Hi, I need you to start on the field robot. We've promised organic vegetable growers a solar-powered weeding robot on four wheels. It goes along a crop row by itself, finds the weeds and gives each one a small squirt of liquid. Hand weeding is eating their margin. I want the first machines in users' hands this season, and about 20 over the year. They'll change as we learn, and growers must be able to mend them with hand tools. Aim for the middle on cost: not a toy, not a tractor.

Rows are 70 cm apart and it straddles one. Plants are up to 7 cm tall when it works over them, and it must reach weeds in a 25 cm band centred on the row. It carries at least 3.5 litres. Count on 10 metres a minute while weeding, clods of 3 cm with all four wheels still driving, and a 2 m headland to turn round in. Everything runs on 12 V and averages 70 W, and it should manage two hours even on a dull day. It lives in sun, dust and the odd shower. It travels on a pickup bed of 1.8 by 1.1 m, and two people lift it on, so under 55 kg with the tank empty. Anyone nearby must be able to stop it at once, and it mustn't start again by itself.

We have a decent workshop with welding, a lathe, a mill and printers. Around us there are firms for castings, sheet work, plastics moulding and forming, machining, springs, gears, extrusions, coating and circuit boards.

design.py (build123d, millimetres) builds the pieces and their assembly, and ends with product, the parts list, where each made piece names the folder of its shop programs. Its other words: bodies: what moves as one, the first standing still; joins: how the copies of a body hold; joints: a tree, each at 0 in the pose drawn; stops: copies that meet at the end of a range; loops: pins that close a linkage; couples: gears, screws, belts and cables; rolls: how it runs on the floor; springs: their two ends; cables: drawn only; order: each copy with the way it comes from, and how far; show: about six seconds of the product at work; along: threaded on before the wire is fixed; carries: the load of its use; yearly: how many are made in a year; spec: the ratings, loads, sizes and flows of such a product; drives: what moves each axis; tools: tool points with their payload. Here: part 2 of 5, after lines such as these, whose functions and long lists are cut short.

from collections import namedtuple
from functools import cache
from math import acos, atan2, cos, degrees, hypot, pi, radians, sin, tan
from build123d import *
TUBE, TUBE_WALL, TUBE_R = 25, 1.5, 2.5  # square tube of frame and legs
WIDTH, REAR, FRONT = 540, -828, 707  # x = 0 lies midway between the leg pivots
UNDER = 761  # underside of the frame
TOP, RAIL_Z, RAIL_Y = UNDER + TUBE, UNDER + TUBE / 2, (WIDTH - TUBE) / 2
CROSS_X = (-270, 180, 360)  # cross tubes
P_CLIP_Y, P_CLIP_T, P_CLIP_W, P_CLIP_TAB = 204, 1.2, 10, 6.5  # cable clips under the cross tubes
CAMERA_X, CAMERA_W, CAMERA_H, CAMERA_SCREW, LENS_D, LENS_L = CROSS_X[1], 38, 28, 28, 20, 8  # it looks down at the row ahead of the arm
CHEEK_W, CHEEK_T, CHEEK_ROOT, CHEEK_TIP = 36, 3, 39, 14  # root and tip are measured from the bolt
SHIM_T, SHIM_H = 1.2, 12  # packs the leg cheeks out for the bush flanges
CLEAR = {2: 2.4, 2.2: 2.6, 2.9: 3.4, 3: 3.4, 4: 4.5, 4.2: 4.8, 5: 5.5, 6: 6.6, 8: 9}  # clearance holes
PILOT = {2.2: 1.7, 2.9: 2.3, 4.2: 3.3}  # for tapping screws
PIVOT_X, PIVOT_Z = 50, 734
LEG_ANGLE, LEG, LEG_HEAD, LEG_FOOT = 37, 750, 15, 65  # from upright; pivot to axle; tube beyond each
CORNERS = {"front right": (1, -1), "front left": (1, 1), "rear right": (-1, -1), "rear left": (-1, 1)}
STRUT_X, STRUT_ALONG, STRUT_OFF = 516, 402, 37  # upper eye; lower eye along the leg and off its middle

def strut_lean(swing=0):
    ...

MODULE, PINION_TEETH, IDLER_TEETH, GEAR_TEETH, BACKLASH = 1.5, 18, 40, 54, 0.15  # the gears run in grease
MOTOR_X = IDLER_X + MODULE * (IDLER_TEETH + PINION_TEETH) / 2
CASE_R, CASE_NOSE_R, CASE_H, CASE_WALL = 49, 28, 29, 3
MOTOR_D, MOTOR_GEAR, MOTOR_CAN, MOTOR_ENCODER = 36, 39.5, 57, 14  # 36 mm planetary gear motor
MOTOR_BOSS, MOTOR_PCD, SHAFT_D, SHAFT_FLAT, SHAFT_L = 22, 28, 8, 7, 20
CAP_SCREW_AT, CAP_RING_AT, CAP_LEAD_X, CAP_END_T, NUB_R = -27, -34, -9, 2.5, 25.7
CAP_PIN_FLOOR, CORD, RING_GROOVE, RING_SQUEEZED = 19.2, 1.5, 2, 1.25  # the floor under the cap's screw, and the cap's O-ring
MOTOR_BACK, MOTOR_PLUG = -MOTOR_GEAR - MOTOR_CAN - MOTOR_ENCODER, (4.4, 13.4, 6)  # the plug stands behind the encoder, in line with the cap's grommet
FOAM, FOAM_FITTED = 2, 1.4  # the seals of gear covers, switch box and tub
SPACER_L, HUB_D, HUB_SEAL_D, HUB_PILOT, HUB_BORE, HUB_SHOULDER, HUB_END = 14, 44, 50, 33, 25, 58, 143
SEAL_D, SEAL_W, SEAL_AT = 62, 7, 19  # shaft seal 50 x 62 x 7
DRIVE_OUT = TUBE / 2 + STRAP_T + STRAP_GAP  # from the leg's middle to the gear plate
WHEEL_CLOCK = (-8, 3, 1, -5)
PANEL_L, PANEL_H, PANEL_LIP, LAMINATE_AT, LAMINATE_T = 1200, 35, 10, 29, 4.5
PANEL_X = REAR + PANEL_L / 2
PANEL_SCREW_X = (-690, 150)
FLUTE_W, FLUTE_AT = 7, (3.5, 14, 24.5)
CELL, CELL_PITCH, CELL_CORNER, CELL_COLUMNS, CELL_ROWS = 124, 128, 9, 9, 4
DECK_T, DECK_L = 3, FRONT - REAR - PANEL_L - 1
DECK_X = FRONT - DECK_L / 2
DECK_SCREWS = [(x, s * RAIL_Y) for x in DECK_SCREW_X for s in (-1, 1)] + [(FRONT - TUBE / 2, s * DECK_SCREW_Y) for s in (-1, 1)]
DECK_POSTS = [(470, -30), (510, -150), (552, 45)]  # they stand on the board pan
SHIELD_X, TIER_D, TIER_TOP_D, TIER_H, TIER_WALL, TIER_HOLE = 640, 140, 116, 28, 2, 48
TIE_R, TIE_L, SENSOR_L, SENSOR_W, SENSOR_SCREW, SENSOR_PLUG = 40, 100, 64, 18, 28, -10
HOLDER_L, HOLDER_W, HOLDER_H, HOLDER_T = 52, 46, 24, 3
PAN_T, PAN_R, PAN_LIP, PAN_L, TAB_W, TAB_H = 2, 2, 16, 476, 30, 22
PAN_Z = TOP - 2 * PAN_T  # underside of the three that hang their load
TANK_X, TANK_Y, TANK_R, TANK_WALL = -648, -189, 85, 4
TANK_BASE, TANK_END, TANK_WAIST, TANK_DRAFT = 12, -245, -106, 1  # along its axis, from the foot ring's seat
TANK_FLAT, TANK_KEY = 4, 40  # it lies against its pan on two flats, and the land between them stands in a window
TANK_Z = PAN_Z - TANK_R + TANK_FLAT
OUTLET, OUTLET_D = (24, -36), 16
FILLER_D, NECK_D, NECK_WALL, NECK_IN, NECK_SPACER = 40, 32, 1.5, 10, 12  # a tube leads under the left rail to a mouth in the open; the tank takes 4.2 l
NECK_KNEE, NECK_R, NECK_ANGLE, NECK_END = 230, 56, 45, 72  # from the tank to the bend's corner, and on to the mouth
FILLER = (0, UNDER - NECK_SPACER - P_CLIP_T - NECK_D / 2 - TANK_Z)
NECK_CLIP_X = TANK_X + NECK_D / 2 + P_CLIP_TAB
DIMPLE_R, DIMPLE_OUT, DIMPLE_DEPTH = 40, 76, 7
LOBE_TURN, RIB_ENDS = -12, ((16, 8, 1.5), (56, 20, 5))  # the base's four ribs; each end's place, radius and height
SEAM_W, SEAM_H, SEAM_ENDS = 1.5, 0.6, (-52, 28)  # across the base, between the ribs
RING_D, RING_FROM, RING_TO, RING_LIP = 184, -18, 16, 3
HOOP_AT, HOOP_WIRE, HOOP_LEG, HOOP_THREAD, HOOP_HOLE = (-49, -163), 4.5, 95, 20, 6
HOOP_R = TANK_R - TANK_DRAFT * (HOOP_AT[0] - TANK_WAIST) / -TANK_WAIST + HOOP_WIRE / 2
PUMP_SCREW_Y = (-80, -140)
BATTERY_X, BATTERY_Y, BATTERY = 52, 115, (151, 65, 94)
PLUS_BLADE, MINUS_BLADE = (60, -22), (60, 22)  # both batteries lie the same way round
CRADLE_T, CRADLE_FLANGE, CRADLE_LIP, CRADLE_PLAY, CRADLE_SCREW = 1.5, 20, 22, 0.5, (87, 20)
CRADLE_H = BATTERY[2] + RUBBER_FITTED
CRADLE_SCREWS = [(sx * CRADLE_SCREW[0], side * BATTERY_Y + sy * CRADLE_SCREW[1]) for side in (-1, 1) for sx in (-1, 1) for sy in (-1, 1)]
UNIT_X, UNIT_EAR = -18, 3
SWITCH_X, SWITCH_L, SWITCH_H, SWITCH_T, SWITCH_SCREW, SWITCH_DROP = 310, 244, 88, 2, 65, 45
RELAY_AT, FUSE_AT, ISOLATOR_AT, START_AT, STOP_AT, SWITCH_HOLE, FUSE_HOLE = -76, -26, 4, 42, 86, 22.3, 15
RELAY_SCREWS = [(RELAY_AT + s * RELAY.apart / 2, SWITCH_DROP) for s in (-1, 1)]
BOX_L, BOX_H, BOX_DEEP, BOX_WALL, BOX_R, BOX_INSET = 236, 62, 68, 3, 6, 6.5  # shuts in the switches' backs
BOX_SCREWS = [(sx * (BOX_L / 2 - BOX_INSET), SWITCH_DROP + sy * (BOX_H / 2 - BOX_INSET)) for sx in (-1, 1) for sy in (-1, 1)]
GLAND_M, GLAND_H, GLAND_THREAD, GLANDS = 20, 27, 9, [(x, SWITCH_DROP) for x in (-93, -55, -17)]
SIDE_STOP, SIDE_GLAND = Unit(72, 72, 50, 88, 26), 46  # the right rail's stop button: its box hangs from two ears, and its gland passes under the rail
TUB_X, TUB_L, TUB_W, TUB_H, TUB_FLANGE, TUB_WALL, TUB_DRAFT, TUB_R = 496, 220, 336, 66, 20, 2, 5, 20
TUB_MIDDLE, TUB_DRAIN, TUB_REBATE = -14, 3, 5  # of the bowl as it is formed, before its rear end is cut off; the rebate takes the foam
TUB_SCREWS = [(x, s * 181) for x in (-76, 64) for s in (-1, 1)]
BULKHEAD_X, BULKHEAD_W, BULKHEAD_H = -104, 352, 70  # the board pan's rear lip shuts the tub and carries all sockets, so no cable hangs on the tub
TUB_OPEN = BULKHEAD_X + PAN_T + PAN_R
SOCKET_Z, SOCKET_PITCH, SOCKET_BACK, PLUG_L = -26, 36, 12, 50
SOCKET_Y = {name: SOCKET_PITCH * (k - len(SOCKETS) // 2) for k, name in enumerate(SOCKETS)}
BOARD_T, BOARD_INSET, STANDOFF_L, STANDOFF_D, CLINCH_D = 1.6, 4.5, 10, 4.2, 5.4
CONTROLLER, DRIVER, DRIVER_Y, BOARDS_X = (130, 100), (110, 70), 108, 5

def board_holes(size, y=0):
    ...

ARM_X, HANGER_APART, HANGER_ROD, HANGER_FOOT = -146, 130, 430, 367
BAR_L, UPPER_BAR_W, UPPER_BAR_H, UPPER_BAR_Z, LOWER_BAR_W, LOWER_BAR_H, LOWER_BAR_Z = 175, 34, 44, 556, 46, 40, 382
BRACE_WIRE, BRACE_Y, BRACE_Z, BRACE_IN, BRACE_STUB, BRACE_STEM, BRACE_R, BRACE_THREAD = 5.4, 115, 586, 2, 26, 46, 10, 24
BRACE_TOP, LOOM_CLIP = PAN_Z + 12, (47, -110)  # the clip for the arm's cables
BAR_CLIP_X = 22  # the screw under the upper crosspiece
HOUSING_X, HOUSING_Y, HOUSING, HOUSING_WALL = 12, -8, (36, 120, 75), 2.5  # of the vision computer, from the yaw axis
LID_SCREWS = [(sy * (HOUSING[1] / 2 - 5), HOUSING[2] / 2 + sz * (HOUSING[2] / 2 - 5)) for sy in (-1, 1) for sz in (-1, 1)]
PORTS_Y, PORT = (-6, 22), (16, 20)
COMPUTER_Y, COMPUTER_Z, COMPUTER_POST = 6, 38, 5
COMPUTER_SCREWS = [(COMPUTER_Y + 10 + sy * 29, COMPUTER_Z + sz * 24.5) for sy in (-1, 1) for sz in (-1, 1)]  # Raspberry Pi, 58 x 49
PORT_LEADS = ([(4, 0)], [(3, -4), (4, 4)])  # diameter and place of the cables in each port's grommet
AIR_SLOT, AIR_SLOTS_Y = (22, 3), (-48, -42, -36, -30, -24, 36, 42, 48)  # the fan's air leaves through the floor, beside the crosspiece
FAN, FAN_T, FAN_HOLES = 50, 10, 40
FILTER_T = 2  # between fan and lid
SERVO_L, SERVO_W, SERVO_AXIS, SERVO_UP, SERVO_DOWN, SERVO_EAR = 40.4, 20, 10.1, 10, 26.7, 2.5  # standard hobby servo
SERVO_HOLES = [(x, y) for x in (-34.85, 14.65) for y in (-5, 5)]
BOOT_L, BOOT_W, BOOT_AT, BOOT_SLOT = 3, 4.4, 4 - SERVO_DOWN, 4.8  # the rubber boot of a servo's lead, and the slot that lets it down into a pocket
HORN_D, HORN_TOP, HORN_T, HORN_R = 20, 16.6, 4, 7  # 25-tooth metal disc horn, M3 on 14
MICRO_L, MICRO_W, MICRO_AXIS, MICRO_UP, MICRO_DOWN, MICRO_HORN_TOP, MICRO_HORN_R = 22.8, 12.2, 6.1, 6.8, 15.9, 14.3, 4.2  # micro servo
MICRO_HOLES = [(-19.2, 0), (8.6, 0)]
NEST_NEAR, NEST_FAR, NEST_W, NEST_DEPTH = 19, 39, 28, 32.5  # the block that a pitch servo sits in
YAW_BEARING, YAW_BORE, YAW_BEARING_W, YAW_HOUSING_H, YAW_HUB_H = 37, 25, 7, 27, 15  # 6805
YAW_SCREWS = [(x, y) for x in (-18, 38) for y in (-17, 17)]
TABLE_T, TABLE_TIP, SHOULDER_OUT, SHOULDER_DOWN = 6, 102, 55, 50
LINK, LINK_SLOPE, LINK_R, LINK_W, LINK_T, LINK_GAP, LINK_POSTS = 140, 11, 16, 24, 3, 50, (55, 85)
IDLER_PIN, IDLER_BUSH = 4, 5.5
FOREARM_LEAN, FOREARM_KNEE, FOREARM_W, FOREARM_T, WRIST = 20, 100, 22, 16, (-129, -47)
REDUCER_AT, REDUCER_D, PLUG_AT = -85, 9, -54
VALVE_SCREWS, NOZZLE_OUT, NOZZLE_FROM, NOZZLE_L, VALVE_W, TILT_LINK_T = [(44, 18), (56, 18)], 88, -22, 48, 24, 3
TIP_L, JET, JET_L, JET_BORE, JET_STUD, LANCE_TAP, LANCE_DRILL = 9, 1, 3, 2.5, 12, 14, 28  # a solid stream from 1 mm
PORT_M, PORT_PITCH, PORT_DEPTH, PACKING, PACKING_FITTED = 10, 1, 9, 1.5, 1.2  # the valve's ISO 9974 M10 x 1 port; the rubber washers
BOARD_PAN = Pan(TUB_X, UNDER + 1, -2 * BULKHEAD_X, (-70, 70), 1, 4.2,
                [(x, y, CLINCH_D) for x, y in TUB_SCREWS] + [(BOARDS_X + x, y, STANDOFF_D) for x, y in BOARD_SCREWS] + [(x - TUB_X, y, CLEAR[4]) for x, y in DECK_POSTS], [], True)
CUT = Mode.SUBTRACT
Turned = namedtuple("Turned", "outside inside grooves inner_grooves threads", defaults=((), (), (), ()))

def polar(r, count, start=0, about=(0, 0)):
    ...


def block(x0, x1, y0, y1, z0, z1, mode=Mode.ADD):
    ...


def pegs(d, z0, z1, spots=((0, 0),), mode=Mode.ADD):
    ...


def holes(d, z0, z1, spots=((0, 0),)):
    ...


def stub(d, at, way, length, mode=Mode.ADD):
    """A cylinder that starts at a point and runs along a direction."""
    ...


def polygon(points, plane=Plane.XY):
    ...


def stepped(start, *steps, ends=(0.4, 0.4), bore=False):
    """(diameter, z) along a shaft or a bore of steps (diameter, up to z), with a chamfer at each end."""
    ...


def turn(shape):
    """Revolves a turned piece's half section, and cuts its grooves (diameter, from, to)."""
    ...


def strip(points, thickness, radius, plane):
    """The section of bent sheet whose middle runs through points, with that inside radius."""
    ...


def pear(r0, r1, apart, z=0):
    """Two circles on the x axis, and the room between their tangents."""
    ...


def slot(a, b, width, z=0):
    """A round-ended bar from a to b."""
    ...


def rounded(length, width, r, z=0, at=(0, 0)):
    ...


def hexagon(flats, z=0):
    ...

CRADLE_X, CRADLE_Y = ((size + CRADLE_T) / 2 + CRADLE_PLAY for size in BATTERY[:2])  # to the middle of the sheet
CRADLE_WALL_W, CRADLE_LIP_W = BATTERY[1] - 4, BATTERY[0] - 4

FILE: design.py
@cache
def make_battery_cradle():
    floor, flange = -CRADLE_T / 2, CRADLE_H - CRADLE_T / 2
    hat = [(CRADLE_X, floor), (CRADLE_X, flange), (CRADLE_X + CRADLE_FLANGE, flange)]
    with BuildPart() as cradle:
        extrude(strip([(-x, z) for x, z in hat[::-1]] + hat, CRADLE_T, CRADLE_T, Plane.XZ), amount=CRADLE_WALL_W / 2, both=True)
        extrude(strip([(-CRADLE_Y, CRADLE_LIP), (-CRADLE_Y, floor), (CRADLE_Y, floor), (CRADLE_Y, CRADLE_LIP)], CRADLE_T, CRADLE_T, Plane.YZ), amount=CRADLE_LIP_W / 2, both=True)
        holes(CLEAR[4], CRADLE_H - CRADLE_T, CRADLE_H, [(x, y - BATTERY_Y) for x, y in CRADLE_SCREWS if y > 0])
    return cradle.part


@cache
def make_switch_plate():
    with BuildPart() as plate:
        extrude(rounded(SWITCH_L, SWITCH_H, 5, at=(0, SWITCH_H / 2 - 9)), amount=SWITCH_T)
        holes(CLEAR[4.2], 0, SWITCH_T, polar(SWITCH_SCREW, 2))
        holes(SWITCH_HOLE, 0, SWITCH_T, [(x, SWITCH_DROP) for x in (STOP_AT, START_AT, ISOLATOR_AT)])
        holes(FUSE_HOLE, 0, SWITCH_T, [(FUSE_AT, SWITCH_DROP)])
        holes(CLINCH_D, 0, SWITCH_T, RELAY_SCREWS)
        holes(CLEAR[2.9], 0, SWITCH_T, BOX_SCREWS)
    return plate.part


def box_outline(inset, z):
    return rounded(BOX_L - 2 * inset, BOX_H - 2 * inset, BOX_R - inset, z, (0, SWITCH_DROP))


@cache
def box_foam(thickness=FOAM):
    with BuildPart() as foam:
        extrude(box_outline(0, 0), amount=-thickness)
        extrude(box_outline(BOX_WALL, 0), amount=-thickness, mode=CUT)
    return foam.part


@cache
def make_switch_box():
    rebate = box_foam(FOAM_FITTED)
    with BuildPart() as box:
        extrude(box_outline(0, 0), amount=-BOX_DEEP)
        extrude(box_outline(BOX_WALL, 0), amount=BOX_WALL - BOX_DEEP, mode=CUT)
        pegs(8, -BOX_DEEP, 0, BOX_SCREWS)
        add(rebate, mode=CUT)  # the four bosses seat, and the wall squeezes the foam
        holes(PILOT[2.9], -14, 0, BOX_SCREWS)
        holes(GLAND_M + 0.4, -BOX_DEEP, BOX_WALL - BOX_DEEP, GLANDS)
        holes(TUB_DRAIN, -BOX_DEEP, BOX_WALL - BOX_DEEP, [(0, SWITCH_DROP + BOX_H / 2 - BOX_WALL - 2)])
    return box.part


# ================================================================ tank (z along its axis, toward the foot ring)
def tank_rib(inset):
    """A cone with round ends, most of it sunk in the base."""
    (near, r0), (far, r1) = ((Vector(x, 0, TANK_BASE + rise - r), r - inset) for x, r, rise in RIB_ENDS)
    with BuildPart() as rib:
        with BuildSketch():
            add(pear(r0, r1, (far - near).length))
            split(bisect_by=Plane.XZ)
        revolve(axis=Axis.X)
    return Plane(near, x_dir=far - near, z_dir=(near - far).cross(Vector(0, -1, 0))) * rib.part


@cache
def tank_body(inset=0):
    narrow, rib = TANK_R - TANK_DRAFT, tank_rib(inset)
    with BuildPart() as flats:
        for s in (-1, 1):
            block(-TANK_R, TANK_R, TANK_R - TANK_FLAT - inset, TANK_R + 10, TANK_WAIST + s * (TANK_KEY / 2 - inset), TANK_WAIST + s * TANK_R * 2)
        if inset:
            fillet(flats.edges().filter_by(Axis.X), inset)
    with BuildPart() as body:
        with BuildSketch(Plane.XZ) as section:
            Polygon((0, TANK_END + inset), (narrow - inset - 0.3, TANK_END + inset), (TANK_R - inset, TANK_WAIST), (narrow - inset - 0.1, TANK_BASE - inset), (0, TANK_BASE - inset), align=None)
            fillet(section.vertices().group_by(Axis.Y)[0].sort_by(Axis.X)[-1], 30 - inset)
            fillet(section.vertices().group_by(Axis.Y)[-1].sort_by(Axis.X)[-1], 14 - inset)
        revolve(axis=Axis.Z)
        with Locations(*[(x, y, TANK_BASE + DIMPLE_R - DIMPLE_DEPTH) for x, y in polar(DIMPLE_OUT, 4, 45 + LOBE_TURN)]):
            Sphere(DIMPLE_R + inset, rotation=(90, 0, 0), mode=CUT)
        add(flats.part, mode=CUT)
        with PolarLocations(0, 4, LOBE_TURN):
            add(rib)
        if not inset:
            with Locations(Rot(0, 0, LOBE_TURN - 45)):
                block(*SEAM_ENDS, -SEAM_W / 2, SEAM_W / 2, TANK_BASE - TANK_WALL, TANK_BASE + SEAM_H)
    return body.part


@cache
def make_tank():
    skin, room = tank_body(), tank_body(TANK_WALL)
    with BuildPart() as tank:
        add(skin)
        add(room, mode=CUT)
        holes(OUTLET_D, TANK_BASE - 2 * TANK_WALL, TANK_BASE, [OUTLET])
        holes(FILLER_D, TANK_END, TANK_END + 2 * TANK_WALL, [FILLER])
    return tank.part


@cache
def make_tank_foot_ring():
    seat = RING_TO - RING_LIP - 1
    with BuildPart() as ring:
        turn(Turned(stepped(RING_FROM, (RING_D, RING_TO), ends=(1, 3))))
        holes(2 * TANK_R - 1, RING_FROM, seat)
        block(-30, 30, TANK_R - TANK_FLAT + 0.2, TANK_R, RING_FROM, seat)  # keys it to the tank's flat
        holes(124, seat, RING_TO, polar(19, 4, LOBE_TURN))  # the four-lobed opening
    return ring.part


def wire(points, d, radius):
    """Round wire bent through points."""
    with BuildLine(mode=Mode.PRIVATE) as path:
        FilletPolyline(*points, radius=radius)
    sweep(Plane(points[0], z_dir=Vector(points[1]) - Vector(points[0])) * Face(Wire.make_circle(d / 2)), path.line)


NECK_WAY = Vector(0, cos(radians(NECK_ANGLE)), sin(radians(NECK_ANGLE)))
NECK_PATH = [Vector(0, -NECK_IN, 0), Vector(0, NECK_KNEE, 0), Vector(0, NECK_KNEE, 0) + NECK_WAY * NECK_END]


@cache
def make_filler_neck():
    with BuildPart() as neck:
        with BuildLine() as path:
            FilletPolyline(*NECK_PATH, radius=NECK_R)
        with BuildSketch(Plane.XZ.offset(NECK_IN)):
            Circle(NECK_D / 2)
            Circle(NECK_D / 2 - NECK_WALL, mode=CUT)
        sweep(path=path.line)
    return neck.part


@cache
def make_tank_hoop():
    with BuildPart() as hoop:
        with BuildLine() as path:
            Line((-HOOP_R, 0, HOOP_LEG), (-HOOP_R, 0, 0))
            ThreePointArc((-HOOP_R, 0, 0), (0, 0, -HOOP_R), (HOOP_R, 0, 0))
            Line((HOOP_R, 0, 0), (HOOP_R, 0, HOOP_LEG))
        with BuildSketch(Plane((-HOOP_R, 0, HOOP_LEG))):
            Circle(HOOP_WIRE / 2)
        sweep(path=path.line)
        pegs(5, HOOP_LEG - HOOP_THREAD, HOOP_LEG, polar(HOOP_R, 2))  # rolled M5
    return hoop.part


# ================================================================ deck, electronics and weather shield
TIE_RODS = polar(TIE_R, 3, 60)


@cache
def make_deck():
    with BuildPart() as deck:
        extrude(rounded(DECK_L, WIDTH, 2), amount=DECK_T)
        holes(CLEAR[4.2] + 1, 0, DECK_T, [(x - DECK_X, y) for x, y in DECK_SCREWS + DECK_POSTS])  # room to grow in the sun
        holes(CLEAR[4], 0, DECK_T, [(SHIELD_X - DECK_X + x, y) for x, y in TIE_RODS])
        holes(12, 0, DECK_T, [(SHIELD_X - DECK_X, 0)])
    return deck.part


def tub_outline(inset, z=0):
    return rounded(TUB_L - 2 * inset, TUB_W - 2 * inset, TUB_R - inset, z, (TUB_MIDDLE, 0))


@cache
def tub_body(inset=0):
    """The tub's bowl, hanging from z = 0; with an inset the room in it."""
    with BuildPart() as rebate:
        extrude(tub_outline(inset - TUB_REBATE - TUB_WALL), amount=inset - FOAM_FITTED - TUB_WALL)
        if not inset:
            fillet(rebate.faces().sort_by(Axis.Z)[0].edges(), TUB_WALL)
    with BuildPart() as bowl:
        extrude(tub_outline(inset), amount=inset - TUB_H, taper=TUB_DRAFT)
        fillet(bowl.faces().sort_by(Axis.Z)[0].edges(), 10 - inset)
        add(rebate.part)
    return bowl.part


def open_tub():
    split(bisect_by=Plane.YZ.offset(TUB_OPEN))


@cache
def make_electronics_tub():
    bowl, room = tub_body(), tub_body(TUB_WALL)
    with BuildPart() as tub:
        add(bowl)
        block(TUB_OPEN, BOARD_PAN.width / 2, -TUB_W / 2 - TUB_FLANGE, TUB_W / 2 + TUB_FLANGE, -TUB_WALL, 0)
        add(room, mode=CUT)
        open_tub()
        holes(CLEAR[4] + 0.5, -TUB_WALL, 0, TUB_SCREWS)
        holes(TUB_DRAIN, -TUB_H, TUB_WALL - TUB_H)
    return tub.part


@cache
def tub_foam():
    with BuildPart() as foam:
        extrude(tub_outline(1 - TUB_REBATE, -FOAM_FITTED), amount=FOAM)
        extrude(tub_outline(4 - TUB_REBATE, -FOAM_FITTED), amount=FOAM, mode=CUT)
        open_tub()
    return foam.part


@cache
def bulkhead_foam():
    """The tub's cut end presses into it."""
    wall, floor, slant = (TUB_W - TUB_WALL) / 2, TUB_WALL / 2 - TUB_H, tan(radians(TUB_DRAFT))
    half = [(wall - PAN_R * slant, -PAN_R), (wall + floor * slant, floor)]
    with BuildPart() as foam:
        extrude(strip([*half, *[(-y, z) for y, z in half[::-1]]], 6, 6, Plane.YZ.offset(BULKHEAD_X + PAN_T)), amount=1.5 * PAN_R)
    return foam.part


def bare_board(size, screws, d):
    extrude(rounded(*size, 2), amount=BOARD_T)
    holes(d, 0, BOARD_T, screws)


@cache
def make_controller_board():
    with BuildPart() as board:
        bare_board(CONTROLLER, board_holes(CONTROLLER), 3.2)
    return board.part


@cache
def make_motor_driver_board():
    with BuildPart() as board:
        bare_board(DRIVER, board_holes(DRIVER), 3.2)
    return board.part


@cache
def make_weather_board():
    with BuildPart() as board:
        bare_board((SENSOR_L, SENSOR_W), polar(SENSOR_SCREW, 2), 3.2)
    return board.part


def tier_shell():
    foot, top = TIER_D / 2, TIER_TOP_D / 2
    revolve(polygon([(0, TIER_H), (top - 2, TIER_H), (top + 0.8, TIER_H - 2), (foot, 1), (foot, 0), (foot - TIER_WALL, 0), (top - 1, TIER_H - TIER_WALL), (0, TIER_H - TIER_WALL)], Plane.XZ), Axis.Z)
    pegs(10, 0, TIER_H - 1, TIE_RODS)


@cache
def make_shield_tier():
    with BuildPart() as tier:
        tier_shell()
        pegs(7, TIER_H - 10, TIER_H - 1, polar(SENSOR_SCREW, 2, 90))
        holes(TIER_HOLE, 0, TIER_H)
        holes(CLEAR[4], 0, TIER_H, TIE_RODS)
        holes(PILOT[2.9], TIER_H - 10, TIER_H, polar(SENSOR_SCREW, 2, 90))
    return tier.part


@cache
def make_shield_cap():
    with BuildPart() as cap:
        tier_shell()
        holes(5, 0, 12, TIE_RODS)  # M4 heat-set inserts
        holes(4, 0, TIER_H)
    return cap.part


@cache
def make_antenna_holder():
    with BuildPart() as holder:
        block(-HOLDER_L / 2, HOLDER_L / 2, -HOLDER_W / 2, HOLDER_W / 2, 0, HOLDER_H)
        block(-HOLDER_L / 2, HOLDER_L / 2, HOLDER_T - HOLDER_W / 2, HOLDER_W / 2 - HOLDER_T, HOLDER_T, HOLDER_H, CUT)
        holes(4, 0, HOLDER_T)
    return holder.part


# ================================================================ hanger
HANGER_RODS = polar(HANGER_APART / 2, 2)
BRACE_PATH = [(0, BRACE_IN, 0), (0, BRACE_IN + BRACE_STUB, 0), (0, BRACE_Y, BRACE_TOP - BRACE_Z - BRACE_STEM), (0, BRACE_Y, BRACE_TOP - BRACE_Z)]
HOUSING_SCREWS = [(0, y) for y in PORTS_Y]  # the driver reaches them through the two ports
LID_X = HOUSING_WALL - HOUSING[0] / 2


@cache
def make_hanger_brace():
    with BuildPart() as brace:
        wire(BRACE_PATH, BRACE_WIRE, BRACE_R)
        stub(6, BRACE_PATH[-1], (0, 0, -1), BRACE_THREAD)  # rolled M6
    return brace.part


def crosspiece(width, height, edge):
    extrude(slot(((width - BAR_L) / 2, 0), ((BAR_L - width) / 2, 0), width), amount=height)
    fillet(edges().filter_by(Plane.XY), edge)
    holes(8.4, 0, height, HANGER_RODS)


@cache
def make_upper_crosspiece():
    with BuildPart() as bar:
        crosspiece(UPPER_BAR_W, UPPER_BAR_H, 8)
        for s in (-1, 1):  # blind: each brace pushes on the web between them
            stub(BRACE_WIRE + 0.2, (0, s * BRACE_IN, BRACE_Z - UPPER_BAR_Z), (0, s, 0), UPPER_BAR_W, CUT)
        holes(PILOT[4.2], 0, 13, [(BAR_CLIP_X, 0)])
    return bar.part


def servo_pocket(way):
    """Room for a standard servo under its ears (z = 0), with their screw holes. way: +1 as the servo's own axes, -1 turned over about y."""
    block(way * (SERVO_AXIS + 0.3), way * (SERVO_AXIS - SERVO_L - 0.3), -SERVO_W / 2 - 0.3, SERVO_W / 2 + 0.3, 0, -way * (SERVO_DOWN + 0.3), CUT)
    extrude(slot((0, 0), (way * (SERVO_AXIS + BOOT_L - 0.3), 0), BOOT_SLOT), amount=-way * (SERVO_DOWN + 0.3), mode=CUT)
    holes(PILOT[2.9], 0, -way * 9, [(way * x, y) for x, y in SERVO_HOLES])


@cache
def make_lower_crosspiece():
    with BuildPart() as bar:
        crosspiece(LOWER_BAR_W, LOWER_BAR_H, 3)
        servo_pocket(-1)
        block(-SERVO_AXIS - 10, -SERVO_AXIS, -2.5, LOWER_BAR_W / 2, SERVO_DOWN - 8, SERVO_DOWN + 0.3, CUT)  # the servo's lead
        holes(PILOT[2.9], 0, 10, YAW_SCREWS)
        holes(PILOT[2.9], LOWER_BAR_H - 9, LOWER_BAR_H, [(HOUSING_X + x, HOUSING_Y + y) for x, y in HOUSING_SCREWS])
    return bar.part


@cache
def make_computer_housing():
    (deep, wide, high), wall = HOUSING, HOUSING_WALL
    back = deep / 2 - wall
    with BuildPart() as housing:
        block(LID_X, deep / 2, -wide / 2, wide / 2, 0, high)
        fillet(housing.edges().filter_by(Axis.X), 4)
        block(LID_X, back, wall - wide / 2, wide / 2 - wall, wall, high - wall, CUT)
        for y, z in LID_SCREWS:
            stub(7, (LID_X, y, z), (1, 0, 0), deep - wall)
            stub(PILOT[2.9], (LID_X, y, z), (1, 0, 0), 9, CUT)
        for y, z in COMPUTER_SCREWS:
            stub(6, (back, y, z), (-1, 0, 0), COMPUTER_POST)
            stub(PILOT[2.2], (back - COMPUTER_POST, y, z), (1, 0, 0), COMPUTER_POST + 1, CUT)
        for y in PORTS_Y:
            block(-PORT[0] / 2, PORT[0] / 2, y - PORT[1] / 2, y + PORT[1] / 2, high - wall, high, CUT)
        holes(CLEAR[2.9], 0, wall, HOUSING_SCREWS)
        with Locations(*[(0, y, wall / 2) for y in AIR_SLOTS_Y]):
            Box(*AIR_SLOT, wall, mode=CUT)
    return housing.part


FAN_SCREWS = polar(FAN_HOLES / 2 ** 0.5, 4, 45)


@cache
def make_computer_lid():
    (_, wide, high), wall = HOUSING, HOUSING_WALL
    with BuildPart() as lid:
        extrude(rounded(wide, high, 4), amount=wall)
        pegs(7, -4, 0, FAN_SCREWS)
        holes(FAN - 4, -4, wall)
        holes(PILOT[2.9], -4, wall, FAN_SCREWS)
        holes(CLEAR[2.9], 0, wall, [(y, z - high / 2) for y, z in LID_SCREWS])
    return lid.part


# ================================================================ arm
YAW_HUB = Turned(stepped(-YAW_HUB_H, (YAW_BORE + 3, HORN_TOP - YAW_HOUSING_H), (YAW_BORE + 0.01, 0)), stepped(-YAW_HUB_H, (6, 0), ends=(0, 0)))
LANCE_L, LANCE_TOP, NOZZLE_TOP = NOZZLE_L - TIP_L - 2 * PACKING_FITTED, PACKING_FITTED + PORT_DEPTH - 1, PACKING_FITTED + JET_STUD
LANCE = Turned(stepped(-LANCE_L, (10, -4), (14, 0), (PORT_M, LANCE_TOP), ends=(0.4, 0.7)),
               stepped(-LANCE_L, (6, LANCE_TAP - LANCE_L), (5, LANCE_DRILL - LANCE_L), ends=(0, 0)) + [(JET_BORE, LANCE_DRILL - LANCE_L + 0.75), (JET_BORE, LANCE_TOP)],
               [(PORT_M - 1.4, 0, 1.6)], (), [(PORT_M, LANCE_TOP, 1.6)])
NOZZLE = Turned(stepped(-TIP_L, (15, 0), (6, NOZZLE_TOP), ends=(2, 0.7)), stepped(-TIP_L, (JET, JET_L - TIP_L), ends=(0, 0)) + [(JET_BORE, JET_L - TIP_L + 0.45), (JET_BORE, NOZZLE_TOP)],
                [(4.6, 0, 1.6)], (), [(6, NOZZLE_TOP, 1.6)])
EARS_Y = HORN_TOP - LINK_GAP / 2  # where the pitch servos' ears lie


@cache
def make_yaw_housing():
    x0, x1 = YAW_SCREWS[0][0] - 7, YAW_SCREWS[-1][0] + 7
    with BuildPart() as housing:
        extrude(rounded(x1 - x0, LOWER_BAR_W, 6, at=((x0 + x1) / 2, 0)), amount=-YAW_HOUSING_H)
        block(-NEST_NEAR, NEST_FAR, -SERVO_W / 2 - 1, SERVO_W / 2 + 1, -SERVO_UP - 3, 0, CUT)
        holes(YAW_BEARING - 4, -YAW_HOUSING_H, 0)
        holes(YAW_BEARING + 0.3, -YAW_HOUSING_H, YAW_BEARING_W - YAW_HOUSING_H)  # the bearing is bedded in epoxy, which takes up the print's scatter
        holes(CLEAR[2.9], -5, 0, YAW_SCREWS)
        holes(6.6, -YAW_HOUSING_H, -5, YAW_SCREWS)
    return housing.part


@cache
def make_yaw_hub():
    with BuildPart() as hub:
        turn(YAW_HUB)
        holes(CLEAR[3], -YAW_HUB_H, 0, polar(HORN_R, 2))
    return hub.part


def servo_nest():
    """The cuts in a pitch servo's block, in the servo's own axes, with the idler pin's hole opposite the horn."""
    servo_pocket(1)
    block(SERVO_AXIS, NEST_NEAR, -2.5, 2.5, -SERVO_DOWN - 0.3, -SERVO_DOWN + 8, CUT)  # the servo's lead
    holes(IDLER_PIN + 0.1, -NEST_DEPTH, -SERVO_DOWN)  # with room for epoxy


@cache
def make_turntable():
    """In the shoulder servo's axes: x toward the yaw axis, y down."""
    top = YAW_HUB_H - SHOULDER_DOWN
    with BuildPart() as table:
        extrude(rounded(NEST_NEAR + NEST_FAR, NEST_W / 2 - top, 4, at=((NEST_NEAR - NEST_FAR) / 2, (NEST_W / 2 + top) / 2)), amount=-NEST_DEPTH)
        block(SHOULDER_OUT - TABLE_TIP, SHOULDER_OUT + 18, top, top + TABLE_T, -NEST_DEPTH, 8)
        fillet(table.edges().filter_by(Axis.Y).group_by(Axis.Z)[-1], 12)
        servo_nest()
        for x, _ in polar(HORN_R, 2):
            stub(CLEAR[3], (SHOULDER_OUT + x, top, EARS_Y), (0, 1, 0), TABLE_T, CUT)
    return table.part


def link_blank():
    extrude(slot((0, 0), (LINK, 0), LINK_W), amount=LINK_T)
    pegs(2 * LINK_R, 0, LINK_T, [(0, 0), (LINK, 0)])
    holes(CLEAR[3], 0, LINK_T, [(x, 0) for x in LINK_POSTS])
    holes(8, 0, LINK_T, [(x, 0) for x in (32, LINK / 2, LINK - 32)])


HORN_SCREWS = [spot for x in (0, LINK) for spot in polar(HORN_R, 4, 45, (x, 0))]


@cache
def make_horn_plate():
    with BuildPart() as plate:
        link_blank()
        holes(4, 0, LINK_T, [(0, 0), (LINK, 0)])
        holes(CLEAR[3], 0, LINK_T, HORN_SCREWS)
    return plate.part


@cache
def make_idler_plate():
    with BuildPart() as plate:
        link_blank()
        holes(IDLER_BUSH, 0, LINK_T, [(0, 0), (LINK, 0)])
    return plate.part


@cache
def make_forearm():
    """In the elbow servo's axes: the wrist lies toward -x and -y."""
    face, (wx, wy) = FOREARM_T - NEST_DEPTH, WRIST
    with BuildPart() as forearm:
        extrude(rounded(NEST_NEAR + NEST_FAR, NEST_W, 4, at=((NEST_NEAR - NEST_FAR) / 2, 0)), amount=-NEST_DEPTH)
        extrude(slot((-NEST_FAR, 0), (-FOREARM_KNEE, 0), FOREARM_W, -NEST_DEPTH), amount=FOREARM_T)
        extrude(slot((-FOREARM_KNEE, 0), (wx + 10, wy + 6), FOREARM_W - 6, -NEST_DEPTH), amount=FOREARM_T)
        extrude(rounded(38, MICRO_W + 7, 4, -NEST_DEPTH, (wx + MICRO_L / 2 - MICRO_AXIS, wy)), amount=FOREARM_T)
        extrude(rounded(REDUCER_D + 7, FOREARM_W - 8, 3, face, (REDUCER_AT, 0)), amount=-face)
        servo_nest()
        block(wx - MICRO_AXIS - 0.3, wx - MICRO_AXIS + MICRO_L + 0.3, wy - MICRO_W / 2 - 0.3, wy + MICRO_W / 2 + 0.3, -NEST_DEPTH, face, CUT)
        holes(PILOT[2.2], face - 8, face, [(wx - x, wy) for x, _ in MICRO_HOLES])
        holes(PILOT[2.9], face - 8, face, [(PLUG_AT, 0)])
        stub(REDUCER_D + 0.2, (REDUCER_AT, -FOREARM_W / 2, EARS_Y), (0, 1, 0), FOREARM_W, CUT)  # with room for epoxy
    return forearm.part


@cache
def make_tilt_link():
    with BuildPart() as link:
        pegs(18, 0, TILT_LINK_T)
        extrude(slot((0, 0), VALVE_SCREWS[0], 12), amount=TILT_LINK_T)
        extrude(slot(*VALVE_SCREWS, 12), amount=TILT_LINK_T)
        holes(CLEAR[2], 0, TILT_LINK_T, polar(MICRO_HORN_R, 2, 90))
        holes(CLEAR[3], 0, TILT_LINK_T, VALVE_SCREWS)
    return link.part


@cache
def make_lance():
    with BuildPart() as lance:
        turn(LANCE)
    return lance.part


@cache
def make_nozzle():
    with BuildPart() as nozzle:
        turn(NOZZLE)
    return nozzle.part


# ================================================================ standard parts
FLATS = {3: 5.5, 4: 7, 5: 8, 6: 10, 8: 13, 10: 16}
KEY = {2: 1.3, 3: 2, 4: 2.5, 5: 3, 6: 4, 8: 5}
NUT_H = {4: 3.2, 5: 4.7, 6: 5.2, 8: 6.8, 10: 8.4}
WASHER = {5: (5.3, 10, 1), 6: (6.4, 12, 1.6), 8: (8.4, 16, 1.6), 10: (10.5, 20, 2)}


@cache
def cap_screw(m, length):
    with BuildPart() as screw:
        pegs({2: 3.8, 3: 5.5, 4: 7, 6: 10, 8: 13}[m], 0, m)
        pegs(m, -length, 0)
        extrude(hexagon({2: 1.5, 3: 2.5, 4: 3, 6: 5, 8: 6}[m], m), amount=-0.55 * m, mode=CUT)
    return screw.part


@cache
def button_screw(m, length):
    d, h = {3: (5.7, 1.65), 4: (7.6, 2.2), 5: (9.5, 2.75), 6: (10.5, 3.3)}[m]
    with BuildPart() as screw:
        turn(Turned([(m, -length), (m, 0), (d, 0), (d, 0.15 * h), (0.8 * d, 0.65 * h), (0.5 * d, h)]))
        extrude(hexagon(KEY[m], h), amount=-0.6 * h, mode=CUT)
    return screw.part


@cache
def countersunk_screw(m, length):
    with BuildPart() as screw:
        turn(Turned([(m, -length), (m, -0.62 * m), (2.24 * m, 0)]))
        extrude(hexagon(KEY[m]), amount=-0.4 * m, mode=CUT)
    return screw.part


@cache
def tapping_screw(d, length):
    with BuildPart() as screw:
        turn(Turned([(0.2 * d, -length), (d, 0.8 * d - length), (d, 0), (1.9 * d, 0), (1.9 * d, 0.48 * d), (1.24 * d, 0.83 * d)]))
        for a, b in ((0.5 * d, 0.1 * d), (0.1 * d, 0.5 * d)):
            block(-a, a, -b, b, 0.4 * d, d, CUT)
    return screw.part


@cache
def hexagon_bolt(m, length):
    with BuildPart() as bolt:
        extrude(hexagon(FLATS[m]), amount=0.66 * m)
        pegs(m, -length, 0)
    return bolt.part


@cache
def nut(m, locking=False):
    with BuildPart() as body:
        extrude(hexagon(FLATS[m]), amount=NUT_H[m])
        if locking:
            pegs(0.9 * FLATS[m], NUT_H[m], max(NUT_H[m] + 0.3 * m, 5))
        holes(m, 0, 2 * m)
    return body.part


@cache
def dome_nut(m):
    with BuildPart() as body:
        extrude(hexagon(FLATS[m]), amount=0.8 * m)
        pegs(0.95 * FLATS[m], 0.8 * m, 2 * m)
        fillet(body.faces().sort_by(Axis.Z)[-1].edges(), 0.45 * FLATS[m])
        holes(m, 0, 1.2 * m)
    return body.part

@cache
def ring(bore, d, z0, z1):
    """A washer, insert, bearing ring or plain rod."""
    with BuildPart() as body:
        pegs(d, z0, z1)
        if bore:
            holes(bore, z0, z1)
    return body.part


def washer(m):
    return ring(*WASHER[m][:2], 0, WASHER[m][2])


@cache
def flanged(bore, d, length, flange, thickness):
    """A bush or clinch nut: its flange stands on z = 0, its body runs down."""
    with BuildPart() as body:
        pegs(flange, 0, thickness)
        pegs(d, thickness - length, 0)
        holes(bore, thickness - length, thickness)
    return body.part


@cache
def grommet(hole, bore, panel, d, flange):
    """The panel's outer face lies on z = 0."""
    with BuildPart() as body:
        pegs(d, 0, flange)
        pegs(d, -panel - flange, -panel)
        fillet(body.edges(), 0.4 * flange)
        pegs(hole, -panel, 0)
        holes(bore, -panel - flange, flange)
        fillet(body.edges().filter_by(GeomType.CIRCLE).filter_by(lambda e: abs(e.radius - bore / 2) < 0.01), 0.2 * flange)
    return body.part


@cache
def o_ring(bore):
    with BuildPart() as body:
        Torus((bore + CORD) / 2, CORD / 2)
    return body.part


@cache
def shaft_seal():
    with BuildPart() as seal:
        skin = SEAL_D / 2 + 0.15  # its rubber is oversize as sold
        revolve(polygon([(skin, 0), (skin, SEAL_W), (HUB_SEAL_D / 2 + 1, SEAL_W), (HUB_SEAL_D / 2, 2), (HUB_SEAL_D / 2 + 1.5, 1),
                         (HUB_SEAL_D / 2 + 2.5, SEAL_W - 1.5), (SEAL_D / 2 - 1.5, SEAL_W - 1.5), (SEAL_D / 2 - 1.5, 0)], Plane.XZ), Axis.Z)
    return seal.part


@cache
def cover_foam():
    with BuildPart() as foam:
        extrude(pear(CASE_R - 0.1, CASE_NOSE_R - 0.1, MOTOR_X), amount=FOAM)
        extrude(pear(CASE_R - CASE_WALL, CASE_NOSE_R - CASE_WALL, MOTOR_X), amount=FOAM, mode=CUT)
    return foam.part


def p_clip_loop(bore):
    """The middle of a clip's loop, from its screw hole."""
    return Vector(0, -bore / 2 - P_CLIP_TAB, -bore / 2 - P_CLIP_T)


@cache
def p_clip(bore):
    start = p_clip_loop(bore) - Vector(P_CLIP_W / 2, 0, 0)
    with BuildPart() as clip:
        stub(bore + 2 * P_CLIP_T, start, (1, 0, 0), P_CLIP_W)
        block(-P_CLIP_W / 2, P_CLIP_W / 2, start.Y, 6, -2 * P_CLIP_T, 0)
        stub(bore, start, (1, 0, 0), P_CLIP_W, CUT)
        holes(CLEAR[4.2], -2 * P_CLIP_T, 0)
    return clip.part


@cache
def hexagon_standoff(m, length):
    with BuildPart() as post:
        extrude(hexagon(FLATS[m]), amount=length)
        holes(m, 0, 8)
        holes(m, length - 8, length)
    return post.part


@cache
def thin_nut(m, flats, height):
    with BuildPart() as body:
        extrude(hexagon(flats), amount=height)
        holes(m, 0, height)
    return body.part


@cache
def cable_gland():
    """With its sealing ring and dome nut as one piece"""
    with BuildPart() as gland:
        turn(Turned(stepped(-GLAND_THREAD, (GLAND_M, 0), (24, GLAND_H), ends=(0.7, 4))))
        for z, height in ((1, 5.5), (7.5, 10)):
            extrude(hexagon(25, z), amount=height)
        holes(11, -GLAND_THREAD, GLAND_H)
    return gland.part


SOCKET_FLANGE, SOCKET_NOSE = 2.5, 11


@cache
def panel_socket(size):
    """Its flange lies on z = 0, and a rib in its mouth keys the plug."""
    with BuildPart() as socket:
        turn(Turned(stepped(-SOCKET_BACK, (size, 0), (size + 7, SOCKET_FLANGE), (size + 2, SOCKET_NOSE))))
        holes(size - 3, SOCKET_FLANGE, SOCKET_NOSE)
        block(size / 2 - 2.5, size / 2, -0.9, 0.9, SOCKET_FLANGE, SOCKET_NOSE)
    return socket.part


@cache
def cable_plug(size):
    """With its screwed ring and cable seal as one piece"""
    floor = SOCKET_NOSE + 1
    with BuildPart() as plug:
        turn(Turned(stepped(SOCKET_FLANGE, (size + 6, 17), (size + 3, PLUG_L - 12), (size + 5, PLUG_L), ends=(0.4, 3))))
        holes(size + 2, SOCKET_FLANGE, floor)
        pegs(size - 3.2, SOCKET_FLANGE + 1, floor)
        block(size / 2 - 2.6, size / 2, -1, 1, SOCKET_FLANGE, floor, CUT)
    return plug.part


@cache
def port_grommet(port):
    """Slit, so that it goes round cables that have their plugs on. The roof's outer face lies on z = 0."""
    lip, wall = 1.2, HOUSING_WALL
    with BuildPart() as body:
        block(-PORT[0] / 2, PORT[0] / 2, -PORT[1] / 2, PORT[1] / 2, -wall, 0)
        for z in (0, -wall - lip):
            extrude(rounded(PORT[0] + 2, PORT[1] + 2, 1, z), amount=lip)
        for d, y in PORT_LEADS[port]:
            holes(d, -wall - lip, lip, [(0, y)])
    return body.part


# ================================================================ units as sold
@cache
def gear_motor():
    can_end = -MOTOR_GEAR - MOTOR_CAN
    with BuildPart() as motor:
        turn(Turned(stepped(MOTOR_BACK, (30, can_end), (MOTOR_D - 0.2, -MOTOR_GEAR), (MOTOR_D, 0), (MOTOR_BOSS - 0.05, 2.5))))
        holes(SHAFT_D + 0.1, -8, 2.5)
        holes(3, -7, 0, polar(MOTOR_PCD / 2, 4, 45))
        extrude(rounded(MOTOR_PLUG[0] + 1.6, MOTOR_PLUG[1] + 1.6, 1, MOTOR_BACK, (CAP_LEAD_X, 0)), amount=-4)
        extrude(rounded(MOTOR_PLUG[0] - 0.05, MOTOR_PLUG[1] - 0.05, 0.5, MOTOR_BACK, (CAP_LEAD_X, 0)), amount=-4, mode=CUT)  # its socket grips the plug
    return motor.part


@cache
def gear_motor_shaft():
    with BuildPart() as shaft:
        pegs(SHAFT_D - 0.02, -7.9, SHAFT_L)
        block(SHAFT_FLAT - SHAFT_D / 2, SHAFT_D, -SHAFT_D, SHAFT_D, SHAFT_L - 15, SHAFT_L, CUT)
    return shaft.part


def servo_case(length, width, axis, up, down, screws, hole, collar):
    middle = axis - length / 2
    extrude(rounded(length, width, 1, -down, (middle, 0)), amount=up + down)
    extrude(rounded(screws[-1][0] - screws[0][0] + 5, width, 1.5, at=(middle, 0)), amount=SERVO_EAR)
    pegs(collar[0], up, up + collar[1])
    holes(hole, 0, SERVO_EAR, screws)
    holes(6, up - 1, up + collar[1])


@cache
def servo():
    with BuildPart() as case:
        servo_case(SERVO_L, SERVO_W, SERVO_AXIS, SERVO_UP, SERVO_DOWN, SERVO_HOLES, 3.4, (13, 1.6))
        block(SERVO_AXIS, SERVO_AXIS + BOOT_L, -BOOT_W / 2, BOOT_W / 2, BOOT_AT - 2, BOOT_AT + 2)
    return case.part


@cache
def micro_servo():
    with BuildPart() as case:
        servo_case(MICRO_L, MICRO_W, MICRO_AXIS, MICRO_UP, MICRO_DOWN, MICRO_HOLES, 2.3, (11.6, 3))
    return case.part


@cache
def servo_horn():
    with BuildPart() as horn:
        pegs(5.9, SERVO_UP - 0.9, HORN_TOP)
        pegs(HORN_D, HORN_TOP - HORN_T, HORN_TOP)
        holes(3, HORN_TOP - HORN_T, HORN_TOP, polar(HORN_R, 4))
    return horn.part


@cache
def micro_horn():
    with BuildPart() as horn:
        pegs(5.9, MICRO_UP - 0.9, MICRO_HORN_TOP)
        pegs(12, MICRO_HORN_TOP - 3.5, MICRO_HORN_TOP)
        holes(2, MICRO_HORN_TOP - 3.5, MICRO_HORN_TOP, polar(MICRO_HORN_R, 2, 90))
    return horn.part


PANEL_NUTS = [(x - PANEL_X, s * RAIL_Y) for x in PANEL_SCREW_X for s in (-1, 1)]


@cache
def panel_frame():
    def room(inset, z0, z1):
        block(inset - PANEL_L / 2, PANEL_L / 2 - inset, inset - WIDTH / 2, WIDTH / 2 - inset, z0, z1, CUT)

    with BuildPart() as frame:
        block(-PANEL_L / 2, PANEL_L / 2, -WIDTH / 2, WIDTH / 2, 0, PANEL_H)
        room(TUBE, 0, 2)
        room(2.5, 2, LAMINATE_AT - 1.5)
        room(PANEL_LIP, 2, PANEL_H)
        panel_slab(2.5, CUT)
        for z in FLUTE_AT:  # along the long sections
            for s in (-1, 1):
                block(-PANEL_L / 2, PANEL_L / 2, s * WIDTH / 2, s * (WIDTH / 2 - 1), z, z + FLUTE_W, CUT)
        pegs(10, 2, 12, PANEL_NUTS)  # four M6 rivet nuts, set in the lower flange and drawn as part of it
        holes(6, 0, 12, PANEL_NUTS)
    return frame.part


def panel_slab(inset, mode=Mode.ADD):
    block(inset - PANEL_L / 2, PANEL_L / 2 - inset, inset - WIDTH / 2, WIDTH / 2 - inset, LAMINATE_AT, LAMINATE_AT + LAMINATE_T, mode)


@cache
def panel_laminate():
    with BuildPart() as laminate:
        panel_slab(4)
    return laminate.part


@cache
def panel_sealant():
    with BuildPart() as bed:
        panel_slab(2.5)
        panel_slab(4, CUT)
    return bed.part


@cache
def panel_cells():
    with BuildPart() as cells:
        with BuildSketch(Plane.XY.offset(LAMINATE_AT + LAMINATE_T)):
            a, b = CELL / 2, CELL / 2 - CELL_CORNER
            with GridLocations(CELL_PITCH, CELL_PITCH, CELL_COLUMNS, CELL_ROWS):
                Polygon((a, -b), (a, b), (b, a), (-b, a), (-a, b), (-a, -b), (-b, -a), (b, -a), align=None)
            with GridLocations(0, CELL_PITCH, 1, CELL_ROWS):  # the ribbons that string them
                Rectangle(CELL_PITCH * (CELL_COLUMNS - 1), 1.5)
            with Locations((CELL_PITCH * (CELL_COLUMNS - 1) / 2, 0)):
                Rectangle(1.5, CELL_PITCH * (CELL_ROWS - 1))
        extrude(amount=0.6)
    return cells.part


@cache
def lump(length, width, z0, z1, r=2):
    """A unit that is a plain rounded case."""
    with BuildPart() as case:
        extrude(rounded(length, width, r, z0), amount=z1 - z0)
    return case.part


@cache
def battery():
    with BuildPart() as case:
        extrude(rounded(*BATTERY[:2], 3), amount=BATTERY[2])
        with Locations(*[(x, y, BATTERY[2] + 3) for x, y in (PLUS_BLADE, MINUS_BLADE)]):
            Box(8, 6.3, 6)
    return case.part


@cache
def eared_case(unit):
    with BuildPart() as case:
        extrude(rounded(unit.length, unit.width, 3), amount=-unit.height)
        extrude(rounded(unit.apart + 9, 20, 3), amount=-UNIT_EAR)
        holes(CLEAR[4], -UNIT_EAR, 0, polar(unit.apart / 2, 2))
    return case.part


@cache
def panel_switch(hole, knob, rise, body, deep):
    """A control in one panel hole: its front stands on z = 0."""
    with BuildPart() as switch:
        turn(Turned(stepped(-deep, (body, -10), (hole - 0.3, 0), (hole + 7, 0.4 * rise), (knob, rise), ends=(0.5, 0.12 * knob))))
    return switch.part


@cache
def side_stop_box():
    """Its back lies on z = 0, and its cable gland is drawn as one with it."""
    with BuildPart() as case:
        extrude(rounded(SIDE_STOP.length, SIDE_STOP.width, 4, at=(0, SIDE_STOP.y)), amount=SIDE_STOP.height)
        extrude(rounded(SIDE_STOP.apart + 12, 16, 3), amount=UNIT_EAR)
        pegs(24, -GLAND_H, 0, [(0, SIDE_GLAND)])
        holes(CLEAR[4.2], 0, UNIT_EAR, polar(SIDE_STOP.apart / 2, 2))
        holes(SWITCH_HOLE - 0.3, SIDE_STOP.height - 12, SIDE_STOP.height, [(0, SIDE_STOP.y)])
    return case.part


PUMP_AXIS = (-17, -28)  # behind the rear tube's face, and under its middle


@cache
def pump_motor():
    x, z = PUMP_AXIS
    with BuildPart() as motor:
        stub(28, (x, -165, z), (0, 1, 0), 70)
        stub(20, (x, -95, z), (0, 1, 0), 6)
        block(-2, 0, -150, -70, -10, 10)
        block(-8, 0, -150, -100, z, -10)
        for y in PUMP_SCREW_Y:
            stub(CLEAR[4.2], (0, y, 0), (-1, 0, 0), 2, CUT)
    return motor.part


@cache
def pump_head():
    x, z = PUMP_AXIS
    with BuildPart() as head:
        block(x - 15, x + 15, -95, -60, z - 15, z + 15)
        fillet(head.edges().filter_by(Axis.Y), 4)
        stub(20, (x, -95, z), (0, 1, 0), 6, CUT)
        stub(24, (x, -60, z), (0, 1, 0), 6)  # the pressure switch's diaphragm, and its cover
        block(x - 8, x + 8, -54, -36, z - 11, z + 11)
        stub(7, (x, -76, z), (0, 0, -1), 30)  # 6 mm barbs
        stub(7, (x, -76, z - 4), (1, 0, 0), 30)
    return head.part


def tank_bush(hole, flange):
    """Rubber that is squeezed in a hole of the tank, with a barb behind the wall."""
    turn(Turned([(hole - 1, -TANK_WALL - 4), (hole + 2.4, -TANK_WALL - 1), (hole + 0.9, -TANK_WALL - 1), (hole + 0.9, 0), (flange, 0), (flange, 2)]))


@cache
def outlet_elbow():
    with BuildPart() as elbow:
        tank_bush(OUTLET_D, OUTLET_D + 4)
        pegs(11, 2, 19)
        stub(7, (0, 0, 13), (1, 0, 0), 24)
        holes(5, -TANK_WALL - 4, 15)
        stub(4.5, (0, 0, 13), (1, 0, 0), 24, CUT)
    return elbow.part


@cache
def filler_bush():
    with BuildPart() as bush:
        tank_bush(FILLER_D, FILLER_D + 8)
        holes(NECK_D - 0.8, -TANK_WALL - 4, 2)
    return bush.part


@cache
def filler_cap():
    bore = NECK_D - 2 * NECK_WALL
    with BuildPart() as cap:
        turn(Turned(stepped(-10, (bore + 0.9, 0), (bore + 12, 12), ends=(1.5, 2))))
        holes(bore - 6, -10, 8)
        holes(1, 8, 12)
    return cap.part


@cache
def reducer():
    with BuildPart() as barb:
        turn(Turned(stepped(-18, (3.5, -8), (REDUCER_D, 7), (13, 10), (7, 24)), stepped(-18, (2, 24), ends=(0, 0))))
    return barb.part


@cache
def computer():
    """Its board's back lies on z = 0."""
    screws = [(y - COMPUTER_Y, z - COMPUTER_Z) for y, z in COMPUTER_SCREWS]
    with BuildPart() as board:
        extrude(rounded(85, 56, 3), amount=BOARD_T)
        block(-42.5, -24, -25, 25, BOARD_T, 15)  # USB and network sockets
        block(2, 17, -7.5, 7.5, BOARD_T, 9)  # processor and its sink
        block(-15, 35, -27, -22, BOARD_T, 10)  # 40-pin header
        holes(2.7, 0, BOARD_T, screws)
    return board.part


@cache
def camera():
    """It hangs from z = 0."""
    with BuildPart() as case:
        extrude(rounded(CAMERA_W, CAMERA_W, 4), amount=-CAMERA_H)
        extrude(rounded(16, 2 * CAMERA_SCREW + 12, 3), amount=-UNIT_EAR)
        pegs(LENS_D, -CAMERA_H - LENS_L, -CAMERA_H)
        stub(9, (0, 0, -CAMERA_H / 2), (-1, 0, 0), CAMERA_W / 2 + 8)  # the lead's seal
        holes(CLEAR[4.2], -UNIT_EAR, 0, polar(CAMERA_SCREW, 2, 90))
    return case.part


@cache
def fan_filter():
    """Only the frame and the bars that carry its gauze are drawn"""
    with BuildPart() as screen:
        extrude(rounded(FAN, FAN, 4), amount=FILTER_T)
        holes(FAN - 4, 0, FILTER_T)
        with Locations((0, 0, FILTER_T / 2)), PolarLocations(0, 3, 0, 180):
            Box(FAN - 2, 1.5, FILTER_T)
        holes(CLEAR[2.9], 0, FILTER_T, FAN_SCREWS)
    return screen.part


@cache
def fan():
    with BuildPart() as unit:
        extrude(rounded(FAN, FAN, 4), amount=FAN_T)
        holes(FAN - 3, 0, FAN_T)
        pegs(22, 0, FAN_T - 1)
        with Locations((0, 0, 1)), PolarLocations(0, 2, 45, 180):
            Box(FAN - 1, 2.5, 2)
        with Locations((0, 0, FAN_T / 2 + 1)), PolarLocations(16, 7):
            Box(13, 9, 0.8, rotation=(30, 0, 0))
        holes(CLEAR[2.9], 0, FAN_T, FAN_SCREWS)
    return unit.part


@cache
def valve():
    """In the tilt link's axes; it lies behind the link."""
    with BuildPart() as body:
        extrude(rounded(40, 44, 4, -VALVE_W, (58, 2)), amount=VALVE_W)
        block(78, NOZZLE_OUT + 8, NOZZLE_FROM, 22, 3 - VALVE_W, -3)
        stub(3.5, (NOZZLE_OUT, 22, -VALVE_W / 2), (0, 1, 0), 8)  # the coil's lead
        stub(3.5, (50, -20, -VALVE_W / 2), (0, -1, 0), 8)  # inlet barb
        stub(PORT_M, (NOZZLE_OUT, NOZZLE_FROM, -VALVE_W / 2), (0, 1, 0), PORT_DEPTH, CUT)
        holes(3, -6, 0, VALVE_SCREWS)
    return body.part


@cache
def arm_plug():
    with BuildPart() as plug:
        extrude(rounded(20, FOREARM_W, 2), amount=12)
        holes(CLEAR[2.9], 0, 3)
        holes(7, 3, 12)
    return plug.part


# ================================================================ places
def frame_at(origin, x_dir=(1, 0, 0), z_dir=(0, 0, 1)):
    return Plane(origin, x_dir=x_dir, z_dir=z_dir).location


def leg_axes(sx):
    """Down the leg, and square to it toward the strut."""
    a = radians(LEG_ANGLE)
    return Vector(sx * sin(a), 0, -cos(a)), Vector(sx * cos(a), 0, sin(a))


def on_leg(sx, sy, along=0, off=0, out=0):
    down, square = leg_axes(sx)
    return Vector(sx * PIVOT_X, sy * (RAIL_Y + out), PIVOT_Z) + down * along + square * off


def strut_axis(sx):
    return Vector(sx * sin(radians(strut_lean())), 0, cos(radians(strut_lean())))


def each(frames, *places):
    return [frame * place for frame in frames for place in places]


def spots(points, z, turned=Location()):
    return [Pos(x, y, z) * turned for x, y in points]


def both_sides(half):
    """Two places along z that face away from each other."""
    return [Pos(0, 0, half), Pos(0, 0, -half) * OVER]


OVER, TO_X = Rot(180, 0, 0), Rot(0, 90, 0)
SIDES = list(CORNERS.values())
LEGS = [frame_at(on_leg(*c), leg_axes(c[0])[1], leg_axes(c[0])[0]) for c in SIDES]
PIVOTS = [frame_at(on_leg(*c), (0, 0, 1), (0, c[1], 0)) for c in SIDES]  # these three: z outward, x to the cheeks' root
UPPER_EYES = [frame_at((sx * STRUT_X, sy * RAIL_Y, PIVOT_Z), (0, 0, 1), (0, sy, 0)) for sx, sy in SIDES]
LOWER_EYES = [frame_at(on_leg(*c, STRUT_ALONG, STRUT_OFF), -leg_axes(c[0])[1], (0, c[1], 0)) for c in SIDES]
# The pivot cheeks take the leg's side load, so each has a second bead inside, along the rail's corner
INNER_BEADS = each(each(PIVOTS, *both_sides(TUBE / 2 + SHIM_T)), Pos(CHEEK_ROOT + UNDER - PIVOT_Z, 0, 0) * Rot(0, 180, 0))
STRUTS = [frame_at(on_leg(*c, STRUT_ALONG, STRUT_OFF), (0, c[1], 0), strut_axis(c[0])) for c in SIDES]
DRIVES = [frame_at(on_leg(*c, LEG, 0, DRIVE_OUT), leg_axes(c[0])[1], (0, c[1], 0)) for c in SIDES]
HUBS = [drive * Rot(0, 0, teeth * 360 / GEAR_TEETH) for drive, teeth in zip(DRIVES, WHEEL_CLOCK)]
MOTORS = each(DRIVES, Pos(MOTOR_X, 0, 0))
PANEL, SHIELD = Pos(PANEL_X, 0, TOP), Pos(SHIELD_X, 0, TOP + DECK_T)
TANK = frame_at((TANK_X, TANK_Y, TANK_Z), (1, 0, 0), (0, -1, 0))
PUMP = Pos(REAR, 0, RAIL_Z)
SWITCHES = frame_at((SWITCH_X, WIDTH / 2, RAIL_Z), (1, 0, 0), (0, 1, 0))
SIDE_STOP_AT = frame_at((SWITCH_X, -WIDTH / 2, RAIL_Z), (-1, 0, 0), (0, -1, 0))  # z outward, y down
TUB = Pos(TUB_X, 0, BOARD_PAN.z)
BOARDS = TUB * Pos(BOARDS_X, 0, PAN_T - STANDOFF_L) * OVER  # the boards hang face down
SOCKET_AT = {name: TUB * frame_at((BULKHEAD_X, y, SOCKET_Z), (0, 0, 1), (-1, 0, 0)) for name, y in SOCKET_Y.items()}  # z outward
CAMERA = Pos(CAMERA_X, 0, UNDER)
WEATHER = SHIELD * Pos(0, 0, TIER_H) * Rot(0, 0, 90)
LOWER_BAR = Pos(ARM_X, 0, LOWER_BAR_Z)
HOUSING_AT = LOWER_BAR * Pos(HOUSING_X, HOUSING_Y, LOWER_BAR_H)
LID = HOUSING_AT * frame_at((LID_X, 0, HOUSING[2] / 2), (0, -1, 0), (-1, 0, 0))
COMPUTER = HOUSING_AT * frame_at((HOUSING[0] / 2 - HOUSING_WALL - COMPUTER_POST, COMPUTER_Y, COMPUTER_Z), (0, 1, 0), (-1, 0, 0))
YAW = LOWER_BAR * Rot(0, 180, 0)  # the four servos' own axes
SHOULDER = frame_at((ARM_X + SHOULDER_OUT, EARS_Y, LOWER_BAR_Z - HORN_TOP - SHOULDER_DOWN), (-1, 0, 0), (0, -1, 0))
UPPER_ARM = SHOULDER * Rot(0, 0, LINK_SLOPE)
ELBOW = frame_at((UPPER_ARM * Pos(LINK, 0, 0)).position, (sin(radians(FOREARM_LEAN)), 0, cos(radians(FOREARM_LEAN))), (0, -1, 0))
WRIST_SERVO = ELBOW * Pos(*WRIST, FOREARM_T - NEST_DEPTH) * Rot(0, 0, 180)
TILT = frame_at((WRIST_SERVO * Pos(0, 0, MICRO_HORN_TOP)).position, (1, 0, 0), (0, -1, 0))
NOZZLE_AT = TILT * frame_at((NOZZLE_OUT, NOZZLE_FROM, -VALVE_W / 2), (1, 0, 0), (0, 1, 0))
REDUCER = ELBOW * frame_at((REDUCER_AT, 0, EARS_Y), (1, 0, 0), (0, 1, 0))
OUTLET_AT, FILLER_AT = TANK * Pos(*OUTLET, TANK_BASE) * Rot(0, 0, -55), TANK * Pos(*FILLER, TANK_END) * OVER
NECK = Pos(FILLER_AT.position)
BARBS = [OUTLET_AT * Pos(11, 0, 13) * TO_X, PUMP * Pos(PUMP_AXIS[0] + 17, -76, PUMP_AXIS[1] - 4) * TO_X,  # where each hose ends, z along it
         PUMP * Pos(PUMP_AXIS[0], -76, PUMP_AXIS[1] - 17) * OVER, REDUCER * Pos(0, 0, 11)]
THIN_BARBS = [REDUCER * Pos(0, 0, -10) * OVER, TILT * Pos(50, -21, -VALVE_W / 2) * Rot(90, 0, 0)]
Clip = namedtuple("Clip", "place bore")
LANE_CLIPS = {s: Clip(Pos(CROSS_X[1], s * P_CLIP_Y, UNDER) * Rot(0, 0, 90 - 90 * s), 15) for s in (-1, 1)}
ARM_CLIP, PUMP_CLIP = Clip(Pos(ARM_X + LOOM_CLIP[0], LOOM_CLIP[1], PAN_Z) * Rot(0, 0, 90), 15), Clip(Pos(CROSS_X[0], P_CLIP_Y, UNDER), 4)
BAR_CLIP, NECK_CLIP = Clip(Pos(ARM_X + BAR_CLIP_X, 0, UPPER_BAR_Z) * Rot(0, 0, -90), 4), Clip(Pos(NECK_CLIP_X, RAIL_Y, UNDER - NECK_SPACER) * Rot(0, 0, -90), NECK_D)
